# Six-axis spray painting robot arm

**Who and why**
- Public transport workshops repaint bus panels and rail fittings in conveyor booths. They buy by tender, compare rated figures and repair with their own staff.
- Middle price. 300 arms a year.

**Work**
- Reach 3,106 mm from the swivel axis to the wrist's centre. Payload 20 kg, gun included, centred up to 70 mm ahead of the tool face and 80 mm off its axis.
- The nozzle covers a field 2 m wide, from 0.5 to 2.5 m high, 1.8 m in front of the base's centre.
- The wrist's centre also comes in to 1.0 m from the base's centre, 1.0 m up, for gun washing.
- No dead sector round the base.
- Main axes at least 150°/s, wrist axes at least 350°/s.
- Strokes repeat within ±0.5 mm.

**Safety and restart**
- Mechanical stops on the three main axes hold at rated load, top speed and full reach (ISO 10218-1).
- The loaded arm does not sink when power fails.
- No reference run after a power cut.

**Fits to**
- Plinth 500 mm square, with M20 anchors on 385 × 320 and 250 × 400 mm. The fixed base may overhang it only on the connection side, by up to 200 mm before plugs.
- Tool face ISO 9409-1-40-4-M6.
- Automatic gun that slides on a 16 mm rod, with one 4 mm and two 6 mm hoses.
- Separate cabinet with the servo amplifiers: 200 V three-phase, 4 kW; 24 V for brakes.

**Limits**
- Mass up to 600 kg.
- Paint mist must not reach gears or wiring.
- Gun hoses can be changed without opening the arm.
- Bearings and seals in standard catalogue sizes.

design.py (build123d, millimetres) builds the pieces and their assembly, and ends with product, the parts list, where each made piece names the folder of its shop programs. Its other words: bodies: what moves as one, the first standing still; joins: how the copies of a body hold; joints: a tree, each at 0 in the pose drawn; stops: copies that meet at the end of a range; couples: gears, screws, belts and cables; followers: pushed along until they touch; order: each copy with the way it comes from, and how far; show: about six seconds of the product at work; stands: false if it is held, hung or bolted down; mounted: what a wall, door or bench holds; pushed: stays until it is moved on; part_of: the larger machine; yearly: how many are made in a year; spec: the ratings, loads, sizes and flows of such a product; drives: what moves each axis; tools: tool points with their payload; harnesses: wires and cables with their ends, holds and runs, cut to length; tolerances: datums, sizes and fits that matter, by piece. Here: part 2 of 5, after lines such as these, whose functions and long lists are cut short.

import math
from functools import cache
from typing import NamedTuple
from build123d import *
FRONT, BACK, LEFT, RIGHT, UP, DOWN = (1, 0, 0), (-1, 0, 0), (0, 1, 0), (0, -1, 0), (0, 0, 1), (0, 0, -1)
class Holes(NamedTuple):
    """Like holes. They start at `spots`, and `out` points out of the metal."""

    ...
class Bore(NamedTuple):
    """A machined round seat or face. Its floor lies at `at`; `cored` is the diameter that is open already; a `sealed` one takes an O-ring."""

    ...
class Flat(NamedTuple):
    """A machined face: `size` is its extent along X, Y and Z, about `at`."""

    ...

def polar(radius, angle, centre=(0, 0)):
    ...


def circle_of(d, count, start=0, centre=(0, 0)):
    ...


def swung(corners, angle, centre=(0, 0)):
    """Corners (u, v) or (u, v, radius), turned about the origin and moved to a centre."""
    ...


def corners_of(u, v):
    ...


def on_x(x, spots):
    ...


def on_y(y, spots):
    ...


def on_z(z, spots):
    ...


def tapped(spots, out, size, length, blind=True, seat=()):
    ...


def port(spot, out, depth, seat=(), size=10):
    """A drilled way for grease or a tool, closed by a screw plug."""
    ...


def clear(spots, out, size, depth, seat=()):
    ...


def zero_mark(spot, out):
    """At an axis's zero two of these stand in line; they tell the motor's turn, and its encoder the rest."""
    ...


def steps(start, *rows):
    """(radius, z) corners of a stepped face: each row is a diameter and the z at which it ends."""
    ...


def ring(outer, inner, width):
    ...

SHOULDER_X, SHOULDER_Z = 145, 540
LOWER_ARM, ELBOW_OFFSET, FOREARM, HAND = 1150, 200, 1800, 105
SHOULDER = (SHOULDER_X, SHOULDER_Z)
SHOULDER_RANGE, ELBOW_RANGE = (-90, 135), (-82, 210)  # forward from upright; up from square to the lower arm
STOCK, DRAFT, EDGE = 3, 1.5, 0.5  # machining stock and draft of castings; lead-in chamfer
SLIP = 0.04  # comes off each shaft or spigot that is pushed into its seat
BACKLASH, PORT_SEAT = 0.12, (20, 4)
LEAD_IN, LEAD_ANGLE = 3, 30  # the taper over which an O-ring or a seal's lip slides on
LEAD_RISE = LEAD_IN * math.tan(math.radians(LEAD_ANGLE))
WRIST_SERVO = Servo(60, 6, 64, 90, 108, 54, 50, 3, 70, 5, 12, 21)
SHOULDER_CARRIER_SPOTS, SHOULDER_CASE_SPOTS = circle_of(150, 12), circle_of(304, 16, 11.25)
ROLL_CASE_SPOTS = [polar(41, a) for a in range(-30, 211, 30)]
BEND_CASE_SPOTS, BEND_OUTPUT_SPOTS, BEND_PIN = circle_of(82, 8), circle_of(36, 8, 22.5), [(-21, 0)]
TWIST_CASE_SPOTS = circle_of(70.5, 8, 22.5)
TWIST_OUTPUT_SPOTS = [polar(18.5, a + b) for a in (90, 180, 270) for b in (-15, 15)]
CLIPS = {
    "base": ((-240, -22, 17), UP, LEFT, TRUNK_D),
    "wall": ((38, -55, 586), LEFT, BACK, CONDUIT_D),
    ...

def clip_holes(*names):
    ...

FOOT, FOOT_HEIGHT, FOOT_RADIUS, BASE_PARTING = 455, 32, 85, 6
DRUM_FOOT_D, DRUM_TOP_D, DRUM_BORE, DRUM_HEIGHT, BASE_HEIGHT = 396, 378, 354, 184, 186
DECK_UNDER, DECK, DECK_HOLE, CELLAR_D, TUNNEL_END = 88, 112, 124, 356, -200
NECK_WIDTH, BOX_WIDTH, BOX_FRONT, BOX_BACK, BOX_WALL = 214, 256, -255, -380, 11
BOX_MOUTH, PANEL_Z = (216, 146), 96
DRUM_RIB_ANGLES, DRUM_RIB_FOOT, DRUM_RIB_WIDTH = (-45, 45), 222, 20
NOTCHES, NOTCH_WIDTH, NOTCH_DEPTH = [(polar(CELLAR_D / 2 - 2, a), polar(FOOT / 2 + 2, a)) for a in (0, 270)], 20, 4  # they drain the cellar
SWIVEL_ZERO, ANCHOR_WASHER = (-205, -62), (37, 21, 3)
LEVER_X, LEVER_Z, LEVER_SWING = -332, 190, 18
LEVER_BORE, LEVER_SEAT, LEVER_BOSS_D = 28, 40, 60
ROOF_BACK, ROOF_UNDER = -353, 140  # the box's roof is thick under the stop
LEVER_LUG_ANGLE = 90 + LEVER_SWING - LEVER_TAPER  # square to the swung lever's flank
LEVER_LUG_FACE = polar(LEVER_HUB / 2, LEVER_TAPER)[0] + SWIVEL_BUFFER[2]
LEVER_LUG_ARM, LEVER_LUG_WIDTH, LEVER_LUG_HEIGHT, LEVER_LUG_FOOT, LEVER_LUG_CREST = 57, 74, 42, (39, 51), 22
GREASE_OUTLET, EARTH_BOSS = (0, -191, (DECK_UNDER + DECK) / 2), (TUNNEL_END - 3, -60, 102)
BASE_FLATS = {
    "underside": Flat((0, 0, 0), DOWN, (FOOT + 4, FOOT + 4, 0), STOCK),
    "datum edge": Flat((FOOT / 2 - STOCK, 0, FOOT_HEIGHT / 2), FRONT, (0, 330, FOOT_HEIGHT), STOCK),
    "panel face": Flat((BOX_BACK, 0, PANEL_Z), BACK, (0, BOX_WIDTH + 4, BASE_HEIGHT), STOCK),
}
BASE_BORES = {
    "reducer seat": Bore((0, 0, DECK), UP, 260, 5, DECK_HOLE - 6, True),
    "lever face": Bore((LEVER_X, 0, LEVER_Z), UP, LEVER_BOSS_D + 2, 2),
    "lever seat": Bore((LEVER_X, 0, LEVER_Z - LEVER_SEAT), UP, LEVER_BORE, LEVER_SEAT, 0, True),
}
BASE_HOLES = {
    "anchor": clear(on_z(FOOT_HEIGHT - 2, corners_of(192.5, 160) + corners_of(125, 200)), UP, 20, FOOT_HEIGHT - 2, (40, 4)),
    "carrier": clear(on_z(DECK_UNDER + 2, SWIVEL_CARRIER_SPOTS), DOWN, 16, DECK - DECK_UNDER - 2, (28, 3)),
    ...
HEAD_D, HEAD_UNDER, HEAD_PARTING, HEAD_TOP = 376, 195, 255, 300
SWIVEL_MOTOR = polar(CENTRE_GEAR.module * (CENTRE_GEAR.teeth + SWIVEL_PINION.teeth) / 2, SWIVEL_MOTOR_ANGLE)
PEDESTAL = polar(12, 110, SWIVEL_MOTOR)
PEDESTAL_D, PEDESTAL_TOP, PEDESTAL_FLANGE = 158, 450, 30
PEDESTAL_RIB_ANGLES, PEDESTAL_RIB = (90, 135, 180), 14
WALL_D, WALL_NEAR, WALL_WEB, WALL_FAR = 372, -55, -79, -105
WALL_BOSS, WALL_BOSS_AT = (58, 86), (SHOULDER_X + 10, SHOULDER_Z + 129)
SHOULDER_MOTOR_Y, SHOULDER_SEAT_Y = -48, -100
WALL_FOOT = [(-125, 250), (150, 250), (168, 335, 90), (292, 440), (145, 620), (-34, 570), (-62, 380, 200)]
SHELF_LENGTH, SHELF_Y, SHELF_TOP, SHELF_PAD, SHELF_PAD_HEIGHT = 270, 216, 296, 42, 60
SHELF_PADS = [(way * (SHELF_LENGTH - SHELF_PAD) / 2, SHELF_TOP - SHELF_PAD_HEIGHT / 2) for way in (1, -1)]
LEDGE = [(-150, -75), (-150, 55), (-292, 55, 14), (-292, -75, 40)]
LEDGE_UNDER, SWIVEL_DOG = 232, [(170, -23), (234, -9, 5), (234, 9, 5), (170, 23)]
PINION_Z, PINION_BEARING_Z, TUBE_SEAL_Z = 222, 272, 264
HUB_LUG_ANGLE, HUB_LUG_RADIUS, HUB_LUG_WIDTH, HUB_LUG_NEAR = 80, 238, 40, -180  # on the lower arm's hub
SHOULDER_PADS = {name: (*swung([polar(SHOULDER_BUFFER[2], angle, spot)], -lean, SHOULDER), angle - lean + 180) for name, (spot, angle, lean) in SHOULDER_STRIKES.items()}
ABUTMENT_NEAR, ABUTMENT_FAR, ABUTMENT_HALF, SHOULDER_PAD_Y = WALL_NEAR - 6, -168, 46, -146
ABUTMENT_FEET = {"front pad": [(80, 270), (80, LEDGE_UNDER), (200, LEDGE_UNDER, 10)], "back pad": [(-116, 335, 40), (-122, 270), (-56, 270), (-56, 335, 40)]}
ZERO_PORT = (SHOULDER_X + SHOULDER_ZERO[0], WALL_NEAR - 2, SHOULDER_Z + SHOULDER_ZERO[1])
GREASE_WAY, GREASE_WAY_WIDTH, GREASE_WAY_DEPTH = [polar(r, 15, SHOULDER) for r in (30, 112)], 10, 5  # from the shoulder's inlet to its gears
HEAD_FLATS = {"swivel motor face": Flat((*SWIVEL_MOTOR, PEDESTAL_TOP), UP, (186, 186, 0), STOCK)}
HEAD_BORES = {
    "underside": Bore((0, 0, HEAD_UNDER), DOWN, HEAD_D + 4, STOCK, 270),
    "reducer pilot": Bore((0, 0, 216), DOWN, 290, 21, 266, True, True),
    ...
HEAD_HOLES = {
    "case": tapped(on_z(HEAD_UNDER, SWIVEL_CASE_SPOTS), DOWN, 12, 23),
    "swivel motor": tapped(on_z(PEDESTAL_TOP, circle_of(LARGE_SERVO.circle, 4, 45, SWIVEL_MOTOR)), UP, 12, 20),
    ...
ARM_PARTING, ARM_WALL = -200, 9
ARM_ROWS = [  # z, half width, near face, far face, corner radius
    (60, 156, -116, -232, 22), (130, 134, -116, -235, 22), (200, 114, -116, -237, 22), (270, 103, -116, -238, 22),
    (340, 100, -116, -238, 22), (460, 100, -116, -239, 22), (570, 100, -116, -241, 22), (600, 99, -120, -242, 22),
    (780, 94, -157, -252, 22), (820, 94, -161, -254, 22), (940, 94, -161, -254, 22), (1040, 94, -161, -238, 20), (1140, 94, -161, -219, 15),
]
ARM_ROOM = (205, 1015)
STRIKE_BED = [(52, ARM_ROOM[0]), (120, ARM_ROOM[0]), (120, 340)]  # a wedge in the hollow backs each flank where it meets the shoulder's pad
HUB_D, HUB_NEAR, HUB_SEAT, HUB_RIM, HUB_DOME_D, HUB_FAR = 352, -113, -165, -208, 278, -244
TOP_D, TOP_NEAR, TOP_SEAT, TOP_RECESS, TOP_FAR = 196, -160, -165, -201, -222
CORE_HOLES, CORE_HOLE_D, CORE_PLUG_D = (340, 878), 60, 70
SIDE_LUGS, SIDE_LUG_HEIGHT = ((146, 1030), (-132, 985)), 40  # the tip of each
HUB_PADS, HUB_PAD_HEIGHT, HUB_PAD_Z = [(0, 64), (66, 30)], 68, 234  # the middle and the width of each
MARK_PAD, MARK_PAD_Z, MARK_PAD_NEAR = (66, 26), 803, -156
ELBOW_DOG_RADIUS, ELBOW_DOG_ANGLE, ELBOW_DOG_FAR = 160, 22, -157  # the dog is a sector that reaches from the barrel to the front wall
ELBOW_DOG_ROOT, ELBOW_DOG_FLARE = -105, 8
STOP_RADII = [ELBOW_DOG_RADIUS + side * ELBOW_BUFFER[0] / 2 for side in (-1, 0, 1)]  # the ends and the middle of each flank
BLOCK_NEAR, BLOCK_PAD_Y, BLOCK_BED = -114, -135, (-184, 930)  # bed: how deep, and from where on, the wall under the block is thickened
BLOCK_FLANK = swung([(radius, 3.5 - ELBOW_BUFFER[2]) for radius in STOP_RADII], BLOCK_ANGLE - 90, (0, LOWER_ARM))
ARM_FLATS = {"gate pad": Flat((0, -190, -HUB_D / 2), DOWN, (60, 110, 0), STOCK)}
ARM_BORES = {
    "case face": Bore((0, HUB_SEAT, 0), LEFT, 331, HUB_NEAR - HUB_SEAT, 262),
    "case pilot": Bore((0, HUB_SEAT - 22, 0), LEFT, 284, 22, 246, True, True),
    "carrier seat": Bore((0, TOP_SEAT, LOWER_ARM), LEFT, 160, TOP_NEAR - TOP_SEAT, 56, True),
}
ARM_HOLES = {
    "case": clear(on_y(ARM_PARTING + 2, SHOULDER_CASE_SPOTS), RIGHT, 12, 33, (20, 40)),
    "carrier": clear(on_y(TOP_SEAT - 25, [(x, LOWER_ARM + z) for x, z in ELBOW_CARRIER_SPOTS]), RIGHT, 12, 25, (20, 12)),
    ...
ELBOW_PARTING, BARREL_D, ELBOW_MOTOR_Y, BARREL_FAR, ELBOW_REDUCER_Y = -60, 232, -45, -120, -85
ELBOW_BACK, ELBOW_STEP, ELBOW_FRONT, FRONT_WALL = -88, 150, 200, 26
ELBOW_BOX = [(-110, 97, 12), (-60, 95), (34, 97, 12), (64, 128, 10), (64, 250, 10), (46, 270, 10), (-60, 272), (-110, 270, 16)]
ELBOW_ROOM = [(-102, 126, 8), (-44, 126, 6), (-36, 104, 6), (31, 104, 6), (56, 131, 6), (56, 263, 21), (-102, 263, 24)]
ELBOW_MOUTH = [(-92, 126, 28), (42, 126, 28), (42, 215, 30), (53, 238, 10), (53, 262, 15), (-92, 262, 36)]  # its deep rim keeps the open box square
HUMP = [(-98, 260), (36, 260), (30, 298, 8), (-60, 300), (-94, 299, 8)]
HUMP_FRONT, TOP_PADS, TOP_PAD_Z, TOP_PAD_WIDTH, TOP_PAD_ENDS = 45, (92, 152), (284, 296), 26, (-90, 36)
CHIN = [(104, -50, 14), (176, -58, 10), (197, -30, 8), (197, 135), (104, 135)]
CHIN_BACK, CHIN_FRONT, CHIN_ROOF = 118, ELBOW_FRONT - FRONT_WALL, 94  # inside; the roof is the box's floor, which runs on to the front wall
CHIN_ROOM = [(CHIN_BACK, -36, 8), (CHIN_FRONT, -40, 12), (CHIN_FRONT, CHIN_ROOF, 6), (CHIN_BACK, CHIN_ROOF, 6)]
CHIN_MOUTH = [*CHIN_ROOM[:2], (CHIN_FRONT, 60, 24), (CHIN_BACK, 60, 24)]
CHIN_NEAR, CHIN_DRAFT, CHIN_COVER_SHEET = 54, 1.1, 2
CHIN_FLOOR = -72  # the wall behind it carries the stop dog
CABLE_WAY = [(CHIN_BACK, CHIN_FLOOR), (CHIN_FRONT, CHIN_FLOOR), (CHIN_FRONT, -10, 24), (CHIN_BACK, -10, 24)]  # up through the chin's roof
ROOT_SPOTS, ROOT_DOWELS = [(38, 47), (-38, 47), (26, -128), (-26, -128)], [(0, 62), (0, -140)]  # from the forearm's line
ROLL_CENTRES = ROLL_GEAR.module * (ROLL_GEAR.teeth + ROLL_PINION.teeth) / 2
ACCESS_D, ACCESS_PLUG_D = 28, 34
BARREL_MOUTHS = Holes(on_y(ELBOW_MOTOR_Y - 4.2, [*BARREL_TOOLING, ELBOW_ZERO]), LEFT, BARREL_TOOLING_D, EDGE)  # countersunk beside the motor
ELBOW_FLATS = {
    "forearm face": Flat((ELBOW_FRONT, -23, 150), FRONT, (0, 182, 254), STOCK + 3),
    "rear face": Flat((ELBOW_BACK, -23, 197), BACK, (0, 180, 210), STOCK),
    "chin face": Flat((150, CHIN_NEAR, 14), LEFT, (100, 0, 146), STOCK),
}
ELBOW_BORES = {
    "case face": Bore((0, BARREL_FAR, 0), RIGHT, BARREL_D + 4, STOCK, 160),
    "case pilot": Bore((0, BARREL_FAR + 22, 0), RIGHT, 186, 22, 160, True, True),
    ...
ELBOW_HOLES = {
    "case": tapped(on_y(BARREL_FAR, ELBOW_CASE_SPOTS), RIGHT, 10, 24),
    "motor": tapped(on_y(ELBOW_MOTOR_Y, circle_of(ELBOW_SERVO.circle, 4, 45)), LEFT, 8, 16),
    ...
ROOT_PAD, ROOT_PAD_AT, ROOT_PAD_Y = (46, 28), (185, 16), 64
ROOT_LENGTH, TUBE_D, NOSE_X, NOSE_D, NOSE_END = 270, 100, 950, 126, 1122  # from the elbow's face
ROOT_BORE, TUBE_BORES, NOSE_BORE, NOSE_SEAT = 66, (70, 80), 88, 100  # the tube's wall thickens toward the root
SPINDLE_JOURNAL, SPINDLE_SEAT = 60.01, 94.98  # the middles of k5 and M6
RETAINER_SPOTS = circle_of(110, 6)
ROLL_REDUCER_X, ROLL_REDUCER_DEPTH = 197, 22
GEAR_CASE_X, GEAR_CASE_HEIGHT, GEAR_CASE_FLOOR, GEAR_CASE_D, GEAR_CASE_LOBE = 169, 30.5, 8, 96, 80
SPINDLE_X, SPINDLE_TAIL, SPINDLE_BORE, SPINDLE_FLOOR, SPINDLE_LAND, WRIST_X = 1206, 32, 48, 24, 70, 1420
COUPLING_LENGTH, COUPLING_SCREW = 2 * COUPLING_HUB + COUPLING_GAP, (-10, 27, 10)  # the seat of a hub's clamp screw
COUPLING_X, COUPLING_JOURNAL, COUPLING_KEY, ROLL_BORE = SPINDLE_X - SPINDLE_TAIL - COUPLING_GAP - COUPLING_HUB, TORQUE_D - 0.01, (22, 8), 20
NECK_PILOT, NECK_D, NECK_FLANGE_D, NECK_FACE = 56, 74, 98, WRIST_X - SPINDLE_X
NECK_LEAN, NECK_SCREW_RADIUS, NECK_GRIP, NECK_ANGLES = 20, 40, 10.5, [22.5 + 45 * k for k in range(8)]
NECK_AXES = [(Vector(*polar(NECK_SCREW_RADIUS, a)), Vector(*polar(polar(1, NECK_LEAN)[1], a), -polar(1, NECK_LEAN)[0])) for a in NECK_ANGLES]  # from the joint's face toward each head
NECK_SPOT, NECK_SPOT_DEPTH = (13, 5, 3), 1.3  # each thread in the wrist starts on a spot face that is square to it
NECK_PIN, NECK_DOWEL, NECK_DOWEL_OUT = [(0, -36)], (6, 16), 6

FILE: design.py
SPINDLE_HOLES = {
    **{
        f"neck {k}": clear([tuple(spot + out * NECK_GRIP + Vector(0, 0, NECK_FACE))], tuple(out), 6, NECK_GRIP + 2, (10.5, 2))
        for k, (spot, out) in enumerate(NECK_AXES, 1)
    },
    "pin": Holes(on_z(NECK_FACE, NECK_PIN), UP, NECK_DOWEL[0] + 0.03, NECK_DOWEL_OUT + 1, blind=True, reamed=True),
    "zero mark": zero_mark((0, NECK_D / 2, 137), LEFT),
}
# The angular-contact bearings stand back to back. The inner spacer is ground shorter than the outer, and the lock nut preloads them with about 1.2 kN
SPINDLE_BEARINGS_X, SPINDLE_SPACER, PRELOAD = (1222, 1301), 61, 0.03
INNER_SPACER, OUTER_SPACER = ring(68, 60.2, SPINDLE_SPACER - PRELOAD), ring(94.8, 87, SPINDLE_SPACER)

KEY_PORT = (COUPLING_X + COUPLING_SCREW[2] - ELBOW_FRONT, -55, COUPLING_SCREW[1])  # in line with the clamp screw on the stub
LEAK_PORT = (42, 65, 14)  # grease shows here if the roll reducer's seal fails
KEY_BOSS_D, LEAK_BOSS_D, BOSS_STOCK, BOSS_ROUND = 30, 24, 2, 5  # bosses and pad are faced; what stays of their cast round breaks the edge
FOREARM_FLATS = {
    "elbow face": Flat((0, 0, -44), BACK, (0, 132, 236), STOCK + 2),
    "pad face": Flat((ROOT_PAD_AT[0], ROOT_PAD_Y, ROOT_PAD_AT[1]), LEFT, (ROOT_PAD[0], 0, ROOT_PAD[1]), BOSS_STOCK),
    "leak port face": Flat(LEAK_PORT, LEFT, (LEAK_BOSS_D + 2, 0, LEAK_BOSS_D + 2), BOSS_STOCK),
    "key port face": Flat(KEY_PORT, RIGHT, (KEY_BOSS_D + 2, 0, KEY_BOSS_D + 2), BOSS_STOCK),
}
FOREARM_BORES = {
    "reducer seat": Bore((ROLL_REDUCER_DEPTH, 0, 0), BACK, 90, ROLL_REDUCER_DEPTH, 62, True),
    "output room": Bore((66, 0, 0), BACK, 73, 66 - ROLL_REDUCER_DEPTH, 60),
    "nose face": Bore((NOSE_END, 0, 0), FRONT, NOSE_D + 4, STOCK + 1, NOSE_BORE - 4),
    "bearing seat": Bore((NOSE_END - NOSE_SEAT, 0, 0), FRONT, SPINDLE_SEAT, NOSE_SEAT, NOSE_BORE - 4, True),
}
FOREARM_HOLES = {
    "elbow": tapped(on_x(0, ROOT_SPOTS), BACK, 12, 26),
    "dowels": Holes(on_x(0, ROOT_DOWELS), BACK, 7.97, 13, blind=True, reamed=True),
    "reducer": tapped(on_x(ROLL_REDUCER_DEPTH, ROLL_CASE_SPOTS), BACK, 4, 11),
    "retainer": tapped(on_x(NOSE_END, RETAINER_SPOTS), FRONT, 5, 12),
    "clips": clip_holes("tube", "middle"),
    "leak port": port(LEAK_PORT, LEFT, 36),
    "key port": port(KEY_PORT, RIGHT, 36, size=16),
    "seat": tapped(on_y(ROOT_PAD_Y, [(ROOT_PAD_AT[0] + dx, ROOT_PAD_AT[1]) for dx in (-12, 12)]), LEFT, 8, 12.5),
}

# ---------------------------------------------------------------- wrist

WRIST_BACK, WRIST_HEIGHT, WRIST_SIDE, FORK_GAP, THROAT = WRIST_X - FOREARM, 104, 60, 84, -114
WRIST_NECK_D, COVER_BACK, COVER_DEPTH, COVER_WALL, COVER_RADIUS = 112, -335, 26, 4, 15
BAY, BAY_MOUTH, BAY_HEIGHT = (-318, -126), 68, 88
NECK_WALL, NECK_ROOM_D = 26, 87
BEND_MOTOR_X, TWIST_MOTOR_X = -165, -255  # for belts of 450 and 630
COVER_LUGS_X, COVER_LUG_Z, GASKET_RIM, GASKET_LUG = (-52, -120, -210, -305), 43, 4.5, 7
COVER_SPOTS = [(x, way * COVER_LUG_Z) for x in COVER_LUGS_X for way in (-1, 1)]
PLATE, PLATE_THICKNESS, PLATE_SPOTS, PLATE_SLOT = (66, 92), 5, corners_of(20, 40), 4
PULLEY_TEETH, PULLEY_D, PULLEY_WIDTH, PULLEY_GROOVE, PULLEY_GROOVE_DEPTH, PULLEY_Y = 24, 37, 13, 3.2, 2.2, 67  # HTD 5M
PULLEY_BLANK = steps(0, (42, 1.5), (PULLEY_D, PULLEY_WIDTH)), steps(0, (12, PULLEY_WIDTH))
PULLEY_HOLES = {"set screw": tapped([(PULLEY_GROOVE_DEPTH - PULLEY_D / 2 - 2, 0, 7)], BACK, 3, 14, False)}
BELT_WIDTH, BELT_BACK = 9, 1.6
BEND_REDUCER_Y, TWIST_REDUCER_X = -34, 48
CROSS_SPOTS = circle_of(66, 4)

WRIST_FLATS = {
    "left side": Flat((-153, WRIST_SIDE, 0), LEFT, (414, 0, WRIST_HEIGHT + 4), STOCK + 1),
    "right side": Flat((-153, -WRIST_SIDE, 0), RIGHT, (414, 0, WRIST_HEIGHT + 4), STOCK + 1),
}
WRIST_BORES = {
    "neck face": Bore((WRIST_BACK, 0, 0), BACK, WRIST_NECK_D + 4, STOCK + 1, 40),
    "neck pilot": Bore((WRIST_BACK + 6, 0, 0), BACK, NECK_PILOT, 6, 40, True),
    "reducer seat": Bore((0, 1 - FORK_GAP / 2, 0), RIGHT, 72, WRIST_SIDE - FORK_GAP / 2 + 1, 0, True),
    "cross shaft seat": Bore((0, FORK_GAP / 2 - 1, 0), LEFT, 54, WRIST_SIDE - FORK_GAP / 2 + 1, 0, True),
}
WRIST_HOLES = {
    **{
        f"neck {k}": tapped([(WRIST_BACK - NECK_SPOT_DEPTH * out.Z, *tuple(spot - out * NECK_SPOT_DEPTH)[:2])], (out.Z, out.X, out.Y), 6, 15, seat=NECK_SPOT)
        for k, (spot, out) in enumerate(NECK_AXES, 1)
    },
    "pin": Holes(on_x(WRIST_BACK, NECK_PIN), BACK, NECK_DOWEL[0] - 0.03, NECK_DOWEL[1] - NECK_DOWEL_OUT + 1, blind=True, reamed=True),
    "clip": tapped([CLIPS["wrist"][0]], UP, 6, (WRIST_HEIGHT - BAY_HEIGHT) / 2, False),
    "zero mark": zero_mark((WRIST_HEIGHT / 2, FORK_GAP / 2 + 4, 0), FRONT),
    "reducer": tapped(on_y(-WRIST_SIDE, BEND_CASE_SPOTS), RIGHT, 4, 12),
    "cross shaft": tapped(on_y(WRIST_SIDE, CROSS_SPOTS), LEFT, 4, 10),
    "bend plate": tapped(on_y(-WRIST_SIDE, [(BEND_MOTOR_X + x, z) for x, z in PLATE_SPOTS]), RIGHT, 4, 9),
    "twist plate": tapped(on_y(WRIST_SIDE, [(TWIST_MOTOR_X + x, z) for x, z in PLATE_SPOTS]), LEFT, 4, 9),
    "left cover": tapped(on_y(WRIST_SIDE, COVER_SPOTS), LEFT, 4, 10),
    "right cover": tapped(on_y(-WRIST_SIDE, COVER_SPOTS), RIGHT, 4, 10),
}
COVER_FLATS = {"rim": Flat((-141, 0, 0), DOWN, (392, WRIST_HEIGHT + 4, 0), STOCK)}
COVER_HOLES = {"rim": clear(on_z(12, COVER_SPOTS), UP, 4, 12, (8, 14))}
PLATE_HOLES = {"motor": tapped(on_z(PLATE_THICKNESS, circle_of(WRIST_SERVO.circle, 4, 45)), UP, 5, PLATE_THICKNESS, False)}

BODY_D, BODY_SIDE, BODY_NOSE_D, BODY_NOSE, BODY_ROOM_D, BODY_WALL_Y = 82, 40, 79, 60, 62, -29
# A steel ring under the heads of the bend's output screws spreads their preload over the cast wall
CLAMP_RING_THICKNESS, BEND_DOWEL = 4, (5, 10)
CLAMP_RING = ring(47, 20, CLAMP_RING_THICKNESS)
CLAMP_RING_HOLES = {"screws": clear(on_z(CLAMP_RING_THICKNESS, BEND_OUTPUT_SPOTS), UP, 5, CLAMP_RING_THICKNESS)}
BODY_BORES = {
    "right face": Bore((0, -BODY_SIDE, 0), RIGHT, BODY_D + 4, STOCK),
    "output seat": Bore((0, BEND_REDUCER_Y, 0), RIGHT, 60, BODY_SIDE + BEND_REDUCER_Y, 0, True),
    "left face": Bore((0, BODY_SIDE, 0), LEFT, BODY_D + 4, STOCK, 40),
    "bearing seat": Bore((0, 30, 0), LEFT, 52, 10, 40, True),
    "screw face": Bore((0, BODY_WALL_Y, 0), LEFT, 48, 60),
    "nose face": Bore((BODY_NOSE, 0, 0), FRONT, BODY_NOSE_D + 4, STOCK, 44),
    "reducer seat": Bore((TWIST_REDUCER_X - 1, 0, 0), FRONT, 56, BODY_NOSE - TWIST_REDUCER_X + 1, 44, True),
}
BODY_HOLES = {
    "output": clear(on_y(BEND_REDUCER_Y, BEND_OUTPUT_SPOTS), RIGHT, 5, BODY_WALL_Y - BEND_REDUCER_Y),
    "pin": Holes(on_y(BEND_REDUCER_Y, BEND_PIN), RIGHT, BEND_DOWEL[0] - 0.03, BODY_WALL_Y - BEND_REDUCER_Y, reamed=True),
    "reducer": tapped(on_x(BODY_NOSE, TWIST_CASE_SPOTS), FRONT, 4, 9),
    **{name: tapped(on_y(0, [polar(BODY_D / 2, a)]), *on_y(0, [polar(1, a)]), 6, 11, False) for name, a in (("inlet", 135), ("outlet", 225))},  # for grease
    "zero mark": zero_mark((BODY_NOSE - 4, BODY_NOSE_D / 2, 0), LEFT),
}

# Twist drive
CROSS_Y, CROSS_SHAFT_Y, CROSS_KEYS_Z, CROSS_KEY_LENGTH = 31, 12.5, (11.5, 60.5), 10
CROSS_SEAL, CROSS_SEAL_Z = (12, 22, 7), 17
CROSS_HOUSING = steps(0, (40 - SLIP, 7), (43, 10), (54 - SLIP, 29), (76, 34)), steps(0, (24 + SLIP, 7), (CROSS_SEAL[1], CROSS_SEAL_Z), (19, 28), (24 + SLIP, 34))
CROSS_HOUSING_HOLES = {"flange": clear(on_z(34, CROSS_SPOTS), UP, 4, 5)}
# An end screw draws each mitre gear against a shim and a shoulder. The shims, 0.2 to 0.8 thick, are picked for the gauged mounting distance
SHIM, MITRE_WASHER, CROSS_COLLAR = (18, 12, 0.5), (15, 4.3, 1.2), CROSS_Y + 7 - CROSS_SHAFT_Y
CROSS_LENGTH, CROSS_SPACER_WIDTH = PULLEY_Y + PULLEY_WIDTH - CROSS_SHAFT_Y, 1.5
CROSS_SHAFT = steps(0, (11.98, CROSS_COLLAR), (14.5, CROSS_COLLAR + 2), (11.98, CROSS_LENGTH)), steps(0, (0, CROSS_LENGTH))
CROSS_SHAFT_HOLES = {"end": tapped([(0, 0, 0)], DOWN, 4, 12)}
CROSS_SPACER = ring(15, 12.1, CROSS_SPACER_WIDTH)
MITRE_MODULE, MITRE_TEETH, MITRE_FACE, MITRE_BACK, MITRE_HUB_D, MITRE_BACKLASH = 1.5, 20, 6, 30, 24, 0.08
MITRE_CONE = MITRE_MODULE * MITRE_TEETH / math.sqrt(2)

# ---------------------------------------------------------------- tool

FLANGE_X = 90
TOOL_FLANGE = steps(-2, (62, 8), (50, HAND - FLANGE_X)), steps(-2, (56, 0), (25, HAND - FLANGE_X))  # ISO 9409-1-40-4-M6
TOOL_SPOTS, TOOL_PIN = circle_of(40, 4, 45), [(20, 0)]
TOOL_FLANGE_HOLES = {
    "output": clear(on_z(9, TWIST_OUTPUT_SPOTS), UP, 4, 9, (7.5, 6)),
    "tool": tapped(on_z(HAND - FLANGE_X, TOOL_SPOTS), UP, 6, HAND - FLANGE_X, False),
    "pin": Holes(on_z(HAND - FLANGE_X, TOOL_PIN), UP, 6, 8, blind=True, reamed=True),
    "zero mark": zero_mark((28, 0, 8), UP),
}
ADAPTER_HEIGHT, TOOL_DOWEL, TOOL_DOWEL_OUT = 46, (6, 16), 7  # the adapter keeps the bracket clear of the wrist at both ends of the bend
GUN_ADAPTER = steps(-4, (24.9, 0), (54, ADAPTER_HEIGHT)), steps(-4, (18, ADAPTER_HEIGHT))  # ISO 9409-1-40-4-M6; the pilot's play lets the dowel find its hole
ADAPTER_HOLES = {
    "screws": clear(on_z(ADAPTER_HEIGHT, TOOL_SPOTS), UP, 6, ADAPTER_HEIGHT),
    "flange pin": Holes(on_z(0, TOOL_PIN), DOWN, 5.97, 10, blind=True, reamed=True),
    "bracket pin": Holes(on_z(ADAPTER_HEIGHT, TOOL_PIN), UP, 5.97, 10, blind=True, reamed=True),
}
GUN_PLATE, GUN_PLATE_THICKNESS, GUN_BLOCK, GUN_BLOCK_HEIGHT = (56, -54, 28), 10, (40, -54, -21), 36
ROD_D, ROD_OFFSET, ROD_LENGTH, CLAMP_SLIT, CLAMP_SPOTS = 16, 32, 228, 2, [(-46, 17), (-46, 29)]
GUN_Z, GUN_SIDE = 256, 17
GUN_BRACKET_HOLES = {
    "flange": clear(on_z(0, TOOL_SPOTS), DOWN, 6, GUN_PLATE_THICKNESS),
    "pin": Holes(on_z(0, TOOL_PIN), DOWN, 6.03, GUN_PLATE_THICKNESS, reamed=True),
    "rod": Holes([(0, -ROD_OFFSET, GUN_BLOCK_HEIGHT)], UP, ROD_D + 0.03, GUN_BLOCK_HEIGHT, reamed=True),
    "clamp": clear(on_x(GUN_BLOCK[0] / 2, CLAMP_SPOTS), FRONT, 5, GUN_BLOCK[0] / 2),
    "clamp thread": tapped(on_x(-GUN_BLOCK[0] / 2, CLAMP_SPOTS), BACK, 5, GUN_BLOCK[0] / 2, False),
}
FILM, FILM_X, FILM_TIP = 0.4, 478, -6
FILM_ROWS = [(0, 50), (30, 50), (90, 60), (170, 57), (250, 61), (330, 52), (360, 51), (390, 51), (440, 56), (520, 62), (600, 61), (660, 76), (715, 78), (760, 71), (810, 63), (836, 63)]
GUN_FITTINGS = [(2, y, -26) for y in (-14, -24, -34)]  # pilot air, paint, atomising air
GUN_THREAD = Holes([(0, GUN_SIDE, 0)], LEFT, 6, 11, 6, 11)

# ---------------------------------------------------------------- modelling helpers

ALONG_X, TO_LEFT, TO_RIGHT = Plane.YZ.location, Rot(-90, 0, 0), Rot(90, 0, 0)
ON_FLOOR = (Align.CENTER, Align.CENTER, Align.MIN)
HANGING = (Align.CENTER, Align.CENTER, Align.MAX)


def across_x(x):
    """The plane at x; its sketches are in (y, z) and extrude forward."""
    return Plane.YZ.offset(x)


def across_y(y):
    """The plane at y; its sketches are in (x, z) and extrude to the right."""
    return Plane.XZ.offset(-y)


def across_z(z):
    return Plane.XY.offset(z)


def facing(spot, out):
    return Plane(origin=spot, z_dir=out).location


def traced(corners):
    """Lines (a, b) and arcs (a, middle, b) round corners (u, v) or (u, v, radius)."""
    turns = []
    for before, corner, after in zip(corners[-1:] + corners[:-1], corners, corners[1:] + corners[:1]):
        here = Vector(*corner[:2])
        if len(corner) == 2:
            turns.append((here,))
            continue
        a, b = ((Vector(*p[:2]) - here).normalized() for p in (before, after))
        half = math.radians(a.get_angle(b)) / 2
        leg, bulge = corner[2] / math.tan(half), corner[2] / math.sin(half) - corner[2]
        turns.append((here + a * leg, here + (a + b).normalized() * bulge, here + b * leg))
    path = []
    for turn, following in zip(turns, turns[1:] + turns[:1]):
        if len(turn) == 3:
            path.append(turn)
        if (turn[-1] - following[0]).length > 1e-6:
            path.append((turn[-1], following[0]))
    return path


def outline(corners, plane=Plane.XY):
    anticlockwise = sum(a[0] * b[1] - a[1] * b[0] for a, b in zip(corners, corners[1:] + corners[:1])) > 0
    with BuildSketch(plane) as sketch:
        with BuildLine():
            for points in traced(corners if anticlockwise else corners[::-1]):
                Line(*points) if len(points) == 2 else ThreePointArc(*points)
        make_face()
    face = sketch.sketch.face()
    return face if face.normal_at().dot(plane.z_dir) > 0 else -face


def box_of(u0, u1, v0, v1, radius):
    return [(u, v, radius) if radius else (u, v) for u, v in ((u0, v0), (u1, v0), (u1, v1), (u0, v1))]


def centred(size, radius, centre=(0, 0)):
    return box_of(centre[0] - size[0] / 2, centre[0] + size[0] / 2, centre[1] - size[1] / 2, centre[1] + size[1] / 2, radius)


def prism(corners, plane, height, draft=0.0, radius=0.0):
    """An outline raised from a plane, with draft and a rounded far edge."""
    if height < 0:
        corners, plane = [(u, -v, *rest) for u, v, *rest in corners], Plane(plane.origin, plane.x_dir, -plane.z_dir)
    with BuildPart() as part:
        extrude(outline(corners, plane), abs(height), taper=draft)
        if radius:
            fillet(part.faces().sort_by(Axis((0, 0, 0), plane.z_dir))[-1].edges(), radius)
    return part.part


def both_ways(corners, plane, above, below, draft=3):
    """An outline raised from a mould's parting to both sides."""
    return prism(corners, plane, above, draft) + prism(corners, plane, -below, draft)


def tapered(plans, *heights):
    """A body that runs straight from one outline in (x, y) to another."""
    with BuildPart() as part:
        loft([outline(corners, across_z(z)) for corners, z in zip(plans, heights)], ruled=True)
    return part.part


def spun(corners, place=Location()):
    """A (radius, z) outline turned about the Z of `place`."""
    with BuildPart() as part:
        revolve(outline(corners, Plane.XZ), Axis.Z)
    return place * part.part


def section_of(profile):
    """The corners of a turned piece's section, with a lead-in chamfer on each square outer edge."""
    corners, result = profile[0] + profile[1][::-1], []
    for before, corner, after in zip(corners[-1:] + corners[:-1], corners, corners[1:] + corners[:1]):
        here = Vector(*corner[:2])
        a, b = Vector(*before[:2]) - here, Vector(*after[:2]) - here
        if len(corner) == 2 and corner[0] > 0 and b.cross(a).Z > 0 and abs(a.X * a.Y) + abs(b.X * b.Y) < 1e-6 and min(a.length, b.length) >= 3 * EDGE:
            result += [tuple(here + v.normalized() * EDGE)[:2] for v in (a, b)]
        else:
            result.append(corner)
    return result


def turn(profile):
    revolve(outline(section_of(profile), Plane.XZ), Axis.Z)


def drill(*groups):
    """Cuts holes into the part in hand; threads are plain, at their major diameter."""
    for holes in groups:
        rows = [(holes.seat[0], 0)] if holes.seat else []
        if holes.thread:
            rows.append((holes.thread, -holes.thread_depth))
        if holes.depth > holes.thread_depth:
            rows.append((holes.d, -holes.depth))
        side = steps(holes.seat[1] if holes.seat else 0, *rows)
        side[1] += holes.seat[2:]
        tool = spun([(0, side[0][1]), *side, (0, side[-1][1])])
        add([facing(spot, holes.out) * tool for spot in holes.spots], mode=Mode.SUBTRACT)


def machine(flats=None, bores=None, holes=None):
    """Cuts the faces, seats and holes of a table into the part in hand."""
    for flat in (flats or {}).values():
        with Locations(Vector(flat.at) + Vector(flat.out) * (flat.depth + 1) / 2):
            Box(*(size or flat.depth + 1 for size in flat.size), mode=Mode.SUBTRACT)
    for bore in (bores or {}).values():
        r, (rise, lead) = bore.d / 2, (LEAD_RISE, LEAD_IN) if bore.sealed else (EDGE, EDGE)
        wall = [(r, bore.depth - lead), (r + rise, bore.depth)] if bore.fit else [(r, bore.depth + 1)]
        add(spun([(0, 0), (r, 0), *wall, (0, wall[-1][1])], facing(bore.at, bore.out)), mode=Mode.SUBTRACT)
    drill(*(holes or {}).values())


def countersink(spots, out, d):
    """Breaks the mouths of holes that open in a face which leans a little."""
    r = d / 2
    tool = spun([(0, -2 * EDGE), (r - EDGE, -2 * EDGE), (r + 2 * EDGE, EDGE), (r + 2 * EDGE, STOCK), (0, STOCK)])
    add([facing(spot, out) * tool for spot in spots], mode=Mode.SUBTRACT)


def keyway(key, start, end):
    add(prism(box_of(0, key.way, -key.width / 2, key.width / 2, 0), across_z(start), end - start), mode=Mode.SUBTRACT)


def key_on(key, middle, length, height, mode=Mode.ADD):
    """A round-ended key, or its seat, on the +X side of a shaft along Z."""
    width = key.width - 0.02 * (mode == Mode.ADD)
    add(prism(centred((width, length), width / 2, (0, middle)), across_x(key.top - height), height), mode=mode)


def involute(angle):
    return math.tan(angle) - angle


def half_gap(radius, module, teeth, backlash):
    """Half the angle (radians) of the gap between two 20 degree involute teeth, at a radius."""
    pitch, pressure = module * teeth / 2, math.radians(20)
    base = pitch * math.cos(pressure)
    return (math.pi * module / 2 + backlash) / (2 * pitch) - involute(pressure) + involute(math.acos(min(base / radius, 1)))


def cut_teeth(gear):
    """Cuts spur teeth into the blank in hand; a tooth stands on +X."""
    pitch = gear.module * gear.teeth / 2
    root, tip = pitch - 1.25 * gear.module, pitch + 1.1 * gear.module
    foot = max(root, pitch * math.cos(math.radians(20)))
    flank = [polar(r, math.degrees(half_gap(r, gear.module, gear.teeth, BACKLASH))) for r in (root, foot, (foot + tip) / 2, tip)]
    other = [(x, -y) for x, y in flank]
    with BuildSketch(across_z(gear.start)) as gap:
        with BuildLine():
            for side in (flank, other):
                ThreePointArc(*side[1:])
                if foot > root:
                    Line(*side[:2])
            Line(flank[0], other[0])
            Line(flank[-1], other[-1])
        make_face()
    gaps = [Rot(0, 0, 360 * (k + 0.5) / gear.teeth) * gap.sketch.face() for k in range(gear.teeth)]
    extrude(gaps, gear.end - gear.start, dir=UP, mode=Mode.SUBTRACT)


def between(rows, at):
    """The row at a station, on smooth curves through the given rows that never overshoot them."""
    rates = [[(v - u) / (b[0] - a[0]) for u, v in zip(a, b)] for a, b in zip(rows, rows[1:])]
    slopes = [rates[0], *([2 * p * q / (p + q) if p * q > 0 else 0 for p, q in zip(a, b)] for a, b in zip(rates, rates[1:])), rates[-1]]
    k = max(i for i, row in enumerate(rows[:-1]) if row[0] <= at)
    h = rows[k + 1][0] - rows[k][0]
    t = (at - rows[k][0]) / h
    return [
        (1 + 2 * t) * (1 - t) ** 2 * a + t * (1 - t) ** 2 * h * p + t * t * (3 - 2 * t) * b + t * t * (t - 1) * h * q
        for a, b, p, q in zip(rows[k], rows[k + 1], slopes[k], slopes[k + 1])
    ]


def stations(start, end, count):
    return [start + (end - start) * k / count for k in range(count + 1)]


def blend(part, body, radius):
    """Adds a body to a casting, with a fillet where the two meet."""
    add(body)
    fillet(part.edges(Select.NEW), radius)


# ---------------------------------------------------------------- castings: the outside and the room inside, as cast, then the piece


def boss(spot, out, height, d=24):
    add(spun([(0, -height), (d / 2, -height), (d / 2, 0, 2), (0, 0)], facing(spot, out)))


def base_outside():
    with BuildPart() as part:
        foot = centred((FOOT, FOOT), FOOT_RADIUS)
        add(prism(foot, across_z(BASE_PARTING), FOOT_HEIGHT - BASE_PARTING, 3, 4))
        add(prism(foot, across_z(BASE_PARTING), -BASE_PARTING - STOCK, 3))
        blend(part, spun([(0, BASE_PARTING), (DRUM_FOOT_D / 2, BASE_PARTING), (DRUM_TOP_D / 2, DRUM_HEIGHT, 3), (0, DRUM_HEIGHT)]), 10)
        add(prism(box_of(BOX_FRONT - 20, -120, -NECK_WIDTH / 2, NECK_WIDTH / 2, 0), across_z(BASE_PARTING), BASE_HEIGHT - BASE_PARTING - 14, DRAFT, 12))
        add(prism(box_of(BOX_BACK - 30, BOX_FRONT + 12, -BOX_WIDTH / 2, BOX_WIDTH / 2, 16), across_z(BASE_PARTING), BASE_HEIGHT - BASE_PARTING, 1.2, 6))
        for spot, d in (((LEVER_X, 0), LEVER_BOSS_D), (SWIVEL_ZERO, 26)):
            top = LEVER_Z + 2 if d == LEVER_BOSS_D else BASE_HEIGHT
            add(spun([(0, BASE_HEIGHT - 20), (d / 2, BASE_HEIGHT - 20), (d / 2 - 1, top), (0, top)], Pos(*spot)))
        # buttressed lugs for the stop lever's pads
        face, slope, sunk = LEVER_LUG_FACE, math.tan(math.radians(DRAFT)), 6
        for way in (1, -1):
            plans = []
            for height, (front, back) in ((-sunk, LEVER_LUG_FOOT), (LEVER_LUG_HEIGHT, [LEVER_LUG_CREST] * 2)):
                near, far = (-way * (LEVER_LUG_ARM + side * (LEVER_LUG_WIDTH / 2 - height * slope)) for side in (-1, 1))
                plan = [(face + height * slope, near, 3), (face + back, near, 5), (face + front, far, 5), (face + height * slope, far, 3)]
                plans.append(swung(plan, way * LEVER_LUG_ANGLE, (LEVER_X, 0)))
            add(tapered(plans, BASE_HEIGHT - sunk, BASE_HEIGHT + LEVER_LUG_HEIGHT))
        # ribs between drum and foot
        r, half = DRUM_TOP_D / 2, DRUM_RIB_WIDTH / 2
        for angle in DRUM_RIB_ANGLES:
            plans = box_of(r - 9, DRUM_RIB_FOOT, -half, half, 5), box_of(r - 9, r + 6, 3 - half, half - 3, 5)
            add(tapered([swung(plan, angle) for plan in plans], FOOT_HEIGHT - 2, DRUM_HEIGHT - 6))
        well = [(0, DECK + 5), (DRUM_BORE / 2 - 2, DECK + 5, 8), (DRUM_BORE / 2 + 1, BASE_HEIGHT), (0, BASE_HEIGHT)]
        add(spun(well), mode=Mode.SUBTRACT)
    return part.part


def base_room():
    """The cellar under the deck, the cable tunnel and the connector box"""
    with BuildPart() as part:
        cellar = [(0, -STOCK), (CELLAR_D / 2, -STOCK), (CELLAR_D / 2 - 4, DECK_UNDER, 14), (DECK_HOLE / 2 + 1, DECK_UNDER, 6), (DECK_HOLE / 2, DECK + 5), (0, DECK + 5)]
        add(spun(cellar))
        inner, floor = NECK_WIDTH / 2 - BOX_WALL - 4, BASE_PARTING + BOX_WALL
        add(prism(box_of(-inner + 10, inner - 10, floor, DECK_UNDER - 4, 12), across_x(-130), -90))
        add(prism(box_of(-inner, inner, floor, BASE_HEIGHT - 14 - BOX_WALL, 10), across_x(TUNNEL_END), -70))
        inner = BOX_WIDTH / 2 - BOX_WALL - 3
        add(prism(box_of(-inner, inner, floor, BASE_HEIGHT - BOX_WALL, 8), across_x(BOX_FRONT - 4), BOX_BACK + 24 - BOX_FRONT))
        add(prism(centred(BOX_MOUTH, 8, (0, PANEL_Z)), across_x(BOX_BACK - STOCK), 30 + STOCK))
        add(prism(box_of(ROOF_BACK, BOX_FRONT + 6, -BOX_WIDTH / 2, BOX_WIDTH / 2, 0), across_z(BASE_HEIGHT), ROOF_UNDER - BASE_HEIGHT, radius=6), mode=Mode.SUBTRACT)
        add(spun([(0, -4), (12, -4), (11, 2), (0, 2)], facing(EARTH_BOSS, BACK)), mode=Mode.SUBTRACT)
    return part.part


def make_base():
    with BuildPart() as part:
        add(base_outside())
        split(bisect_by=across_x(BOX_BACK - STOCK))
        add(base_room(), mode=Mode.SUBTRACT)
        machine(BASE_FLATS, BASE_BORES, BASE_HOLES)
        with BuildSketch():
            for inner, outer in NOTCHES:
                SlotCenterPoint((Vector(inner) + Vector(outer)) / 2, outer, NOTCH_WIDTH)
        extrude(amount=NOTCH_DEPTH, mode=Mode.SUBTRACT)
    return part.part

def head_outside():
    shoulder = Pos(SHOULDER_X, 0, SHOULDER_Z) * TO_LEFT
    with BuildPart() as part:
        r = HEAD_D / 2
        add(spun([(0, HEAD_UNDER - STOCK), (r - 2, HEAD_UNDER - STOCK), (r, HEAD_PARTING), (r - 2, HEAD_PARTING + 14, 14), (120, HEAD_TOP, 60), (0, HEAD_TOP)]))
        # pedestal of the swivel motor
        under = PEDESTAL_TOP - PEDESTAL_FLANGE
        add(spun([(0, HEAD_PARTING), (66, HEAD_PARTING), (PEDESTAL_D / 2, HEAD_TOP + 10, 120), (PEDESTAL_D / 2, under + 6), (0, under + 6)], Pos(*PEDESTAL)))
        add(prism(centred((182, 182), 22, SWIVEL_MOTOR), across_z(PEDESTAL_TOP + STOCK), -PEDESTAL_FLANGE - STOCK, radius=3))
        r = PEDESTAL_D / 2
        for angle in PEDESTAL_RIB_ANGLES:
            plans = (box_of(r - 16, r + proud, -PEDESTAL_RIB / 2, PEDESTAL_RIB / 2, 4) for proud in (PEDESTAL_RIB, 2))
            add(tapered([swung(plan, angle, PEDESTAL) for plan in plans], HEAD_PARTING, under + 4))
        # wall of the shoulder: a dished disc with a rim, on a web
        r = WALL_D / 2
        dish = [(0, WALL_NEAR), (r, WALL_NEAR, 10), (r, WALL_FAR, 3), (r - 12, WALL_FAR, 3), (r - 14, WALL_WEB, 6), (136, WALL_WEB, 6), (134, WALL_FAR), (0, WALL_FAR)]
        add(spun(dish, shoulder))
        add(prism(WALL_FOOT, across_y(WALL_NEAR - 3), WALL_NEAR - WALL_FAR - 6))
        add(prism(centred((190, 190), 26, SHOULDER), across_y(WALL_NEAR - 1), WALL_NEAR - 1 - SHOULDER_MOTOR_Y - STOCK, 10))
        add(prism(centred(WALL_BOSS, 12, WALL_BOSS_AT), across_y(WALL_NEAR - 1), -6, 10))
        boss((ZERO_PORT[0], WALL_FAR, ZERO_PORT[2]), RIGHT, WALL_WEB - WALL_FAR + 2)
        boss(*CLIPS["rim"][:2], 30)
        # abutments of the shoulder's stop
        for name, (spot, angle) in SHOULDER_PADS.items():
            face = [(*polar(ABUTMENT_HALF, angle + side, spot), 4) for side in (-90, 90)]
            add(prism(face + ABUTMENT_FEET[name], across_y(ABUTMENT_NEAR), ABUTMENT_NEAR - ABUTMENT_FAR, DRAFT))
        # shelves for the transport brackets
        for way in (1, -1):
            plan = box_of(2 - SHELF_LENGTH / 2, SHELF_LENGTH / 2 - 2, way * 112, way * (SHELF_Y - 16), 0)
            add(prism(plan, across_z(HEAD_PARTING), SHELF_TOP - HEAD_PARTING, radius=2))
            for spot in SHELF_PADS:
                add(prism(centred((SHELF_PAD, SHELF_PAD_HEIGHT), 5, spot), across_y(way * SHELF_Y), way * 24, radius=3))
        # ledge for the cable guard, and the dog that meets the stop lever
        boss(*CLIPS["post"][:2], 60, 30)
        add(prism(LEDGE, across_z(HEAD_PARTING), LEDGE_UNDER - HEAD_PARTING, 3, 4))
        add(prism(SWIVEL_DOG, across_z(HEAD_PARTING), HEAD_UNDER + 1 - HEAD_PARTING))
    return part.part


def head_room():
    """The gear room with its two hanging bosses, and the bores for pinion, cable tube and shoulder motor"""
    with BuildPart() as part:
        add(spun([(0, HEAD_UNDER - STOCK), (141, HEAD_UNDER - STOCK), (138, 268, 20), (100, HEAD_TOP - 16, 20), (0, HEAD_TOP - 16)]))
        add(spun([(0, TUBE_SEAL_Z - 2), (50, TUBE_SEAL_Z - 2, 3), (52, HEAD_TOP), (0, HEAD_TOP)]), mode=Mode.SUBTRACT)
        add(spun([(0, 256), (47, 256, 3), (49, HEAD_TOP), (0, HEAD_TOP)], Pos(*SWIVEL_MOTOR)), mode=Mode.SUBTRACT)
        add(spun([(0, HEAD_UNDER - STOCK), (36.6, HEAD_UNDER - STOCK), (36.6, 256), (0, 256)], Pos(*SWIVEL_MOTOR)))
        add(spun([(0, 240), (33, 240), (33, HEAD_TOP), (0, HEAD_TOP)]))
        top = PEDESTAL_TOP + STOCK
        add(spun([(0, 220), (31, 220), (31, 284), (39, 288), (39, 300), (54, 312, 10), (54, 400, 30), (50, 420, 30), (50, top), (0, top)], Pos(*SWIVEL_MOTOR)))
        add(spun([(0, WALL_FAR), (35, WALL_FAR), (35, SHOULDER_MOTOR_Y + STOCK), (0, SHOULDER_MOTOR_Y + STOCK)], Pos(SHOULDER_X, 0, SHOULDER_Z) * TO_LEFT))
    return part.part


def make_turning_head():
    with BuildPart() as part:
        add(head_outside())
        add(head_room(), mode=Mode.SUBTRACT)
        machine(HEAD_FLATS, HEAD_BORES, HEAD_HOLES)
        inner, outer = map(Vector, GREASE_WAY)
        with BuildSketch(across_y(SHOULDER_SEAT_Y)):
            SlotCenterPoint((inner + outer) / 2, outer, GREASE_WAY_WIDTH)
        extrude(amount=-GREASE_WAY_DEPTH, mode=Mode.SUBTRACT)
    return part.part


def arm_beam(start, end, wall=0):
    sections, lean = [], math.tan(math.radians(2))
    for z in stations(start, end, round((end - start) / 54)):
        _, half, near, far, radius = between(ARM_ROWS, z)
        half, near, far, radius = half - wall, near - wall, far + wall, radius - wall
        side = [(half - lean * (ARM_PARTING - far), far, radius), (half, ARM_PARTING), (half - lean * (near - ARM_PARTING), near, radius)]
        sections.append(outline(side + [(-x, *rest) for x, *rest in side[::-1]], across_z(z)))
    with BuildPart() as part:
        loft(sections)
    return part.part


def lower_arm_outside():
    top = Pos(0, 0, LOWER_ARM) * TO_LEFT
    with BuildPart() as part:
        add(arm_beam(ARM_ROWS[0][0], ARM_ROWS[-1][0]))
        r, dome = HUB_D / 2, HUB_DOME_D / 2
        add(spun([(0, HUB_NEAR), (r - 1, HUB_NEAR, 3), (r + 1.5, ARM_PARTING), (r + 1, HUB_RIM, 5), (dome + 1, HUB_RIM, 4), (dome - 1, HUB_FAR, 14), (0, HUB_FAR)], TO_LEFT))
        r = TOP_D / 2
        add(spun([(0, TOP_NEAR), (r - 1, TOP_NEAR, 5), (r, ARM_PARTING), (r - 1, TOP_FAR, 10), (0, TOP_FAR)], top))
        # the hub's lug, the elbow's stop block, and seats for the user's equipment
        lug = swung(box_of(160, HUB_LUG_RADIUS, -HUB_LUG_WIDTH / 2, HUB_LUG_WIDTH / 2, 7), 90 - HUB_LUG_ANGLE)
        flank = [(*corner, 5) for corner in BLOCK_FLANK[::2]]
        side_lugs = [(box_of(math.copysign(60, x), x, z - SIDE_LUG_HEIGHT / 2, z + SIDE_LUG_HEIGHT / 2, 8), -164) for x, z in SIDE_LUGS]
        for corners, near in ((lug, HUB_LUG_NEAR), (flank + [(-x, *rest) for x, *rest in flank[::-1]], BLOCK_NEAR), *side_lugs):
            add(prism(corners, across_y(ARM_PARTING), ARM_PARTING - near, DRAFT, 2))
        for x, width in HUB_PADS:
            add(prism(centred((width, HUB_PAD_HEIGHT), 10, (x, HUB_PAD_Z)), across_y(HUB_NEAR - 8), -8, 10, 2))
        add(prism(centred(MARK_PAD, 5, (0, MARK_PAD_Z)), across_y(MARK_PAD_NEAR - 8), -8, 10, 1))
        for spot in ARM_HOLES["clips"].spots + ARM_HOLES["bracket"].spots:
            boss(spot, BACK, 18)
        boss(*CLIPS["root"][:2], 18)
        # cups for the shoulder reducer and for the heads of the elbow's screws
        cup = [(0, HUB_NEAR), (163, HUB_NEAR), (161, HUB_SEAT + STOCK, 3), (139, HUB_SEAT + STOCK), (138, HUB_SEAT - 19, 3), (128, HUB_SEAT - 19), (126, HUB_FAR + 14, 4), (0, HUB_FAR + 14)]
        add(spun(cup, TO_LEFT), mode=Mode.SUBTRACT)
        add(spun([(0, TOP_FAR - 20), (81, TOP_FAR - 20), (79, TOP_RECESS, 5), (0, TOP_RECESS)], top), mode=Mode.SUBTRACT)
        add(spun([(0, TOP_NEAR), (33, TOP_NEAR), (32, TOP_SEAT - 8, 3), (0, TOP_SEAT - 8)], top), mode=Mode.SUBTRACT)
    return part.part


def lower_arm_room(past=0):
    """The beam's hollow, with a core hole through each face at both ends; `past` lengthens these."""
    with BuildPart() as part:
        add(arm_beam(*ARM_ROOM, ARM_WALL))
        y, z = BLOCK_BED
        add(prism([(TOP_NEAR, z - 24), (y, z), (y, LOWER_ARM), (TOP_NEAR, LOWER_ARM)], across_x(-TOP_D / 2), TOP_D), mode=Mode.SUBTRACT)
        for way in (1, -1):
            add(prism([(way * x, z) for x, z in STRIKE_BED], across_y(HUB_NEAR), HUB_NEAR - HUB_FAR), mode=Mode.SUBTRACT)
        for z in CORE_HOLES:
            near, far = between(ARM_ROWS, z)[2:4]
            with Locations(Pos(0, (near + far) / 2, z) * TO_LEFT):
                Cylinder(CORE_HOLE_D / 2, near - far + 2 + 2 * past)
    return part.part


def lower_arm_mouths():
    """Where the counterbores of both reducers' screws open in the far face."""
    hub = [(x, between(ARM_ROWS, z)[3] if z > ARM_ROWS[0][0] else HUB_RIM, z) for x, z in SHOULDER_CASE_SPOTS]
    return hub + [(x, TOP_RECESS, z) for x, _, z in ARM_HOLES["carrier"].spots]


def make_lower_arm():
    with BuildPart() as part:
        add(lower_arm_outside())
        add(lower_arm_room(), mode=Mode.SUBTRACT)
        machine(ARM_FLATS, ARM_BORES, ARM_HOLES)
        countersink(lower_arm_mouths(), RIGHT, ARM_HOLES["case"].seat[0])
    return part.part


def elbow_outside():
    parting = across_y(ELBOW_PARTING)
    with BuildPart() as part:
        back = ELBOW_BACK - STOCK
        add(prism(ELBOW_BOX, across_x(back), ELBOW_STEP - back))
        add(prism(HUMP, across_x(back), HUMP_FRONT - back) & prism([(-200, -200), (HUMP_FRONT - 4, -200), (HUMP_FRONT, ELBOW_PARTING), (HUMP_FRONT - 4, 80), (-200, 80)], Plane.XY, 400))
        # the collar that the forearm sits on
        collar = [(-108, 42, 16), (-60, 40), (50, 42, 44), (62, 150, 200), (62, 269, 28), (-60, 271), (-108, 269, 30)]
        front = ELBOW_FRONT + STOCK
        add(prism(collar, across_x(ELBOW_STEP - 10), 80) & prism([(0, -200), (front, -200), (front + 3, ELBOW_PARTING), (front, 80), (0, 80)], Plane.XY, 400))
        r = BARREL_D / 2
        near, far = ELBOW_MOTOR_Y + STOCK, BARREL_FAR - STOCK
        add(spun([(0, near), (84, near), (86, near - 6), (r - 0.5, near - 8, 6), (r, ELBOW_PARTING), (r - 1.5, far), (0, far)], TO_LEFT))
        web = [(-84, 60), (60, -40), (130, -40), (130, 110), (-84, 110)]
        add(prism(web, parting, 46, DRAFT))
        add(prism(web, parting, -8, DRAFT))
        add(prism(CHIN, parting, 47, DRAFT, 5))
        add(prism(CHIN, parting, ELBOW_PARTING - CHIN_NEAR - STOCK, CHIN_DRAFT))
        boss(*CLIPS["barrel"][:2], 12, 16)
        (inner, _, outer), middle = STOP_RADII, 90 - sum(ELBOW_RANGE) / 2
        dog = [(*polar(radius, middle + side * ELBOW_DOG_ANGLE / 2), 6) for radius, side in ((inner, -1), (outer, -1), (outer, 1), (inner, 1))]
        add(prism(dog, parting, ELBOW_PARTING - ELBOW_DOG_FAR, DRAFT, 2))
        with BuildSketch(across_y(ELBOW_DOG_ROOT)):
            add(outline(dog))
            offset(amount=ELBOW_DOG_FLARE - 2)
        extrude(amount=ELBOW_DOG_FLARE, taper=45)
        for x, z in zip(TOP_PADS, TOP_PAD_Z):
            pad = box_of(x - TOP_PAD_WIDTH / 2, x + TOP_PAD_WIDTH / 2, 255, z, 8)
            for end in TOP_PAD_ENDS:
                add(prism(pad, parting, ELBOW_PARTING - end, DRAFT, 3))
        add(spun([(0, far), (90, far), (89, BARREL_FAR + 19, 3), (84, BARREL_FAR + 19), (83, ELBOW_REDUCER_Y + 6, 3), (0, ELBOW_REDUCER_Y + 6)], TO_LEFT), mode=Mode.SUBTRACT)
        add(spun([(0, near), (31, near), (30, ELBOW_PARTING), (31, ELBOW_REDUCER_Y), (0, ELBOW_REDUCER_Y)], TO_LEFT), mode=Mode.SUBTRACT)
    return part.part


def gear_case_outline(grow=0, z=0):
    r, lobe = GEAR_CASE_D / 2 + grow, GEAR_CASE_LOBE / 2 + grow
    slant = math.degrees(math.asin((r - lobe) / ROLL_CENTRES))
    upper, lower = r * math.tan(math.radians(45 + slant / 2)), lobe * math.tan(math.radians(45 - slant / 2))
    return [(upper, z + r, r), (-upper, z + r, r), (-lower, z - ROLL_CENTRES - lobe, lobe), (lower, z - ROLL_CENTRES - lobe, lobe)]


def elbow_room():
    """The roll motor's room, the window for its gear case, and the cable way through the chin"""
    with BuildPart() as part:
        add(prism(gear_case_outline(4.5, ELBOW_OFFSET), across_x(GEAR_CASE_X - 12), ELBOW_FRONT + 2 * STOCK + 12 - GEAR_CASE_X))
        with Locations(*(Pos(spot) * ALONG_X for spot in ELBOW_HOLES["forearm"].spots[:2])):
            Cylinder(ACCESS_D / 2 + 0.5, 4 * FRONT_WALL, mode=Mode.SUBTRACT)
        add(prism(ELBOW_ROOM, across_x(ELBOW_BACK + 16), ELBOW_FRONT - FRONT_WALL - ELBOW_BACK - 16))
        add(prism(box_of(-86, 22, 250, 291, 6), across_x(ELBOW_BACK + 16), HUMP_FRONT - ELBOW_BACK - 28))
        add(prism(ELBOW_MOUTH, across_x(ELBOW_BACK - STOCK), 20 + STOCK))
        add(prism(CHIN_ROOM, across_y(CHIN_NEAR - 10), CHIN_NEAR - 10 - CHIN_FLOOR))
        add(prism(CABLE_WAY, across_z(CHIN_ROOF - 10), 50))
        add(prism(CHIN_MOUTH, across_y(CHIN_NEAR + STOCK), 20))
    return part.part


def make_elbow_housing():
    with BuildPart() as part:
        add(elbow_outside())
        add(elbow_room(), mode=Mode.SUBTRACT)
        machine(ELBOW_FLATS, ELBOW_BORES, ELBOW_HOLES)
        countersink(BARREL_MOUTHS.spots, BARREL_MOUTHS.out, BARREL_MOUTHS.d)
    return part.part
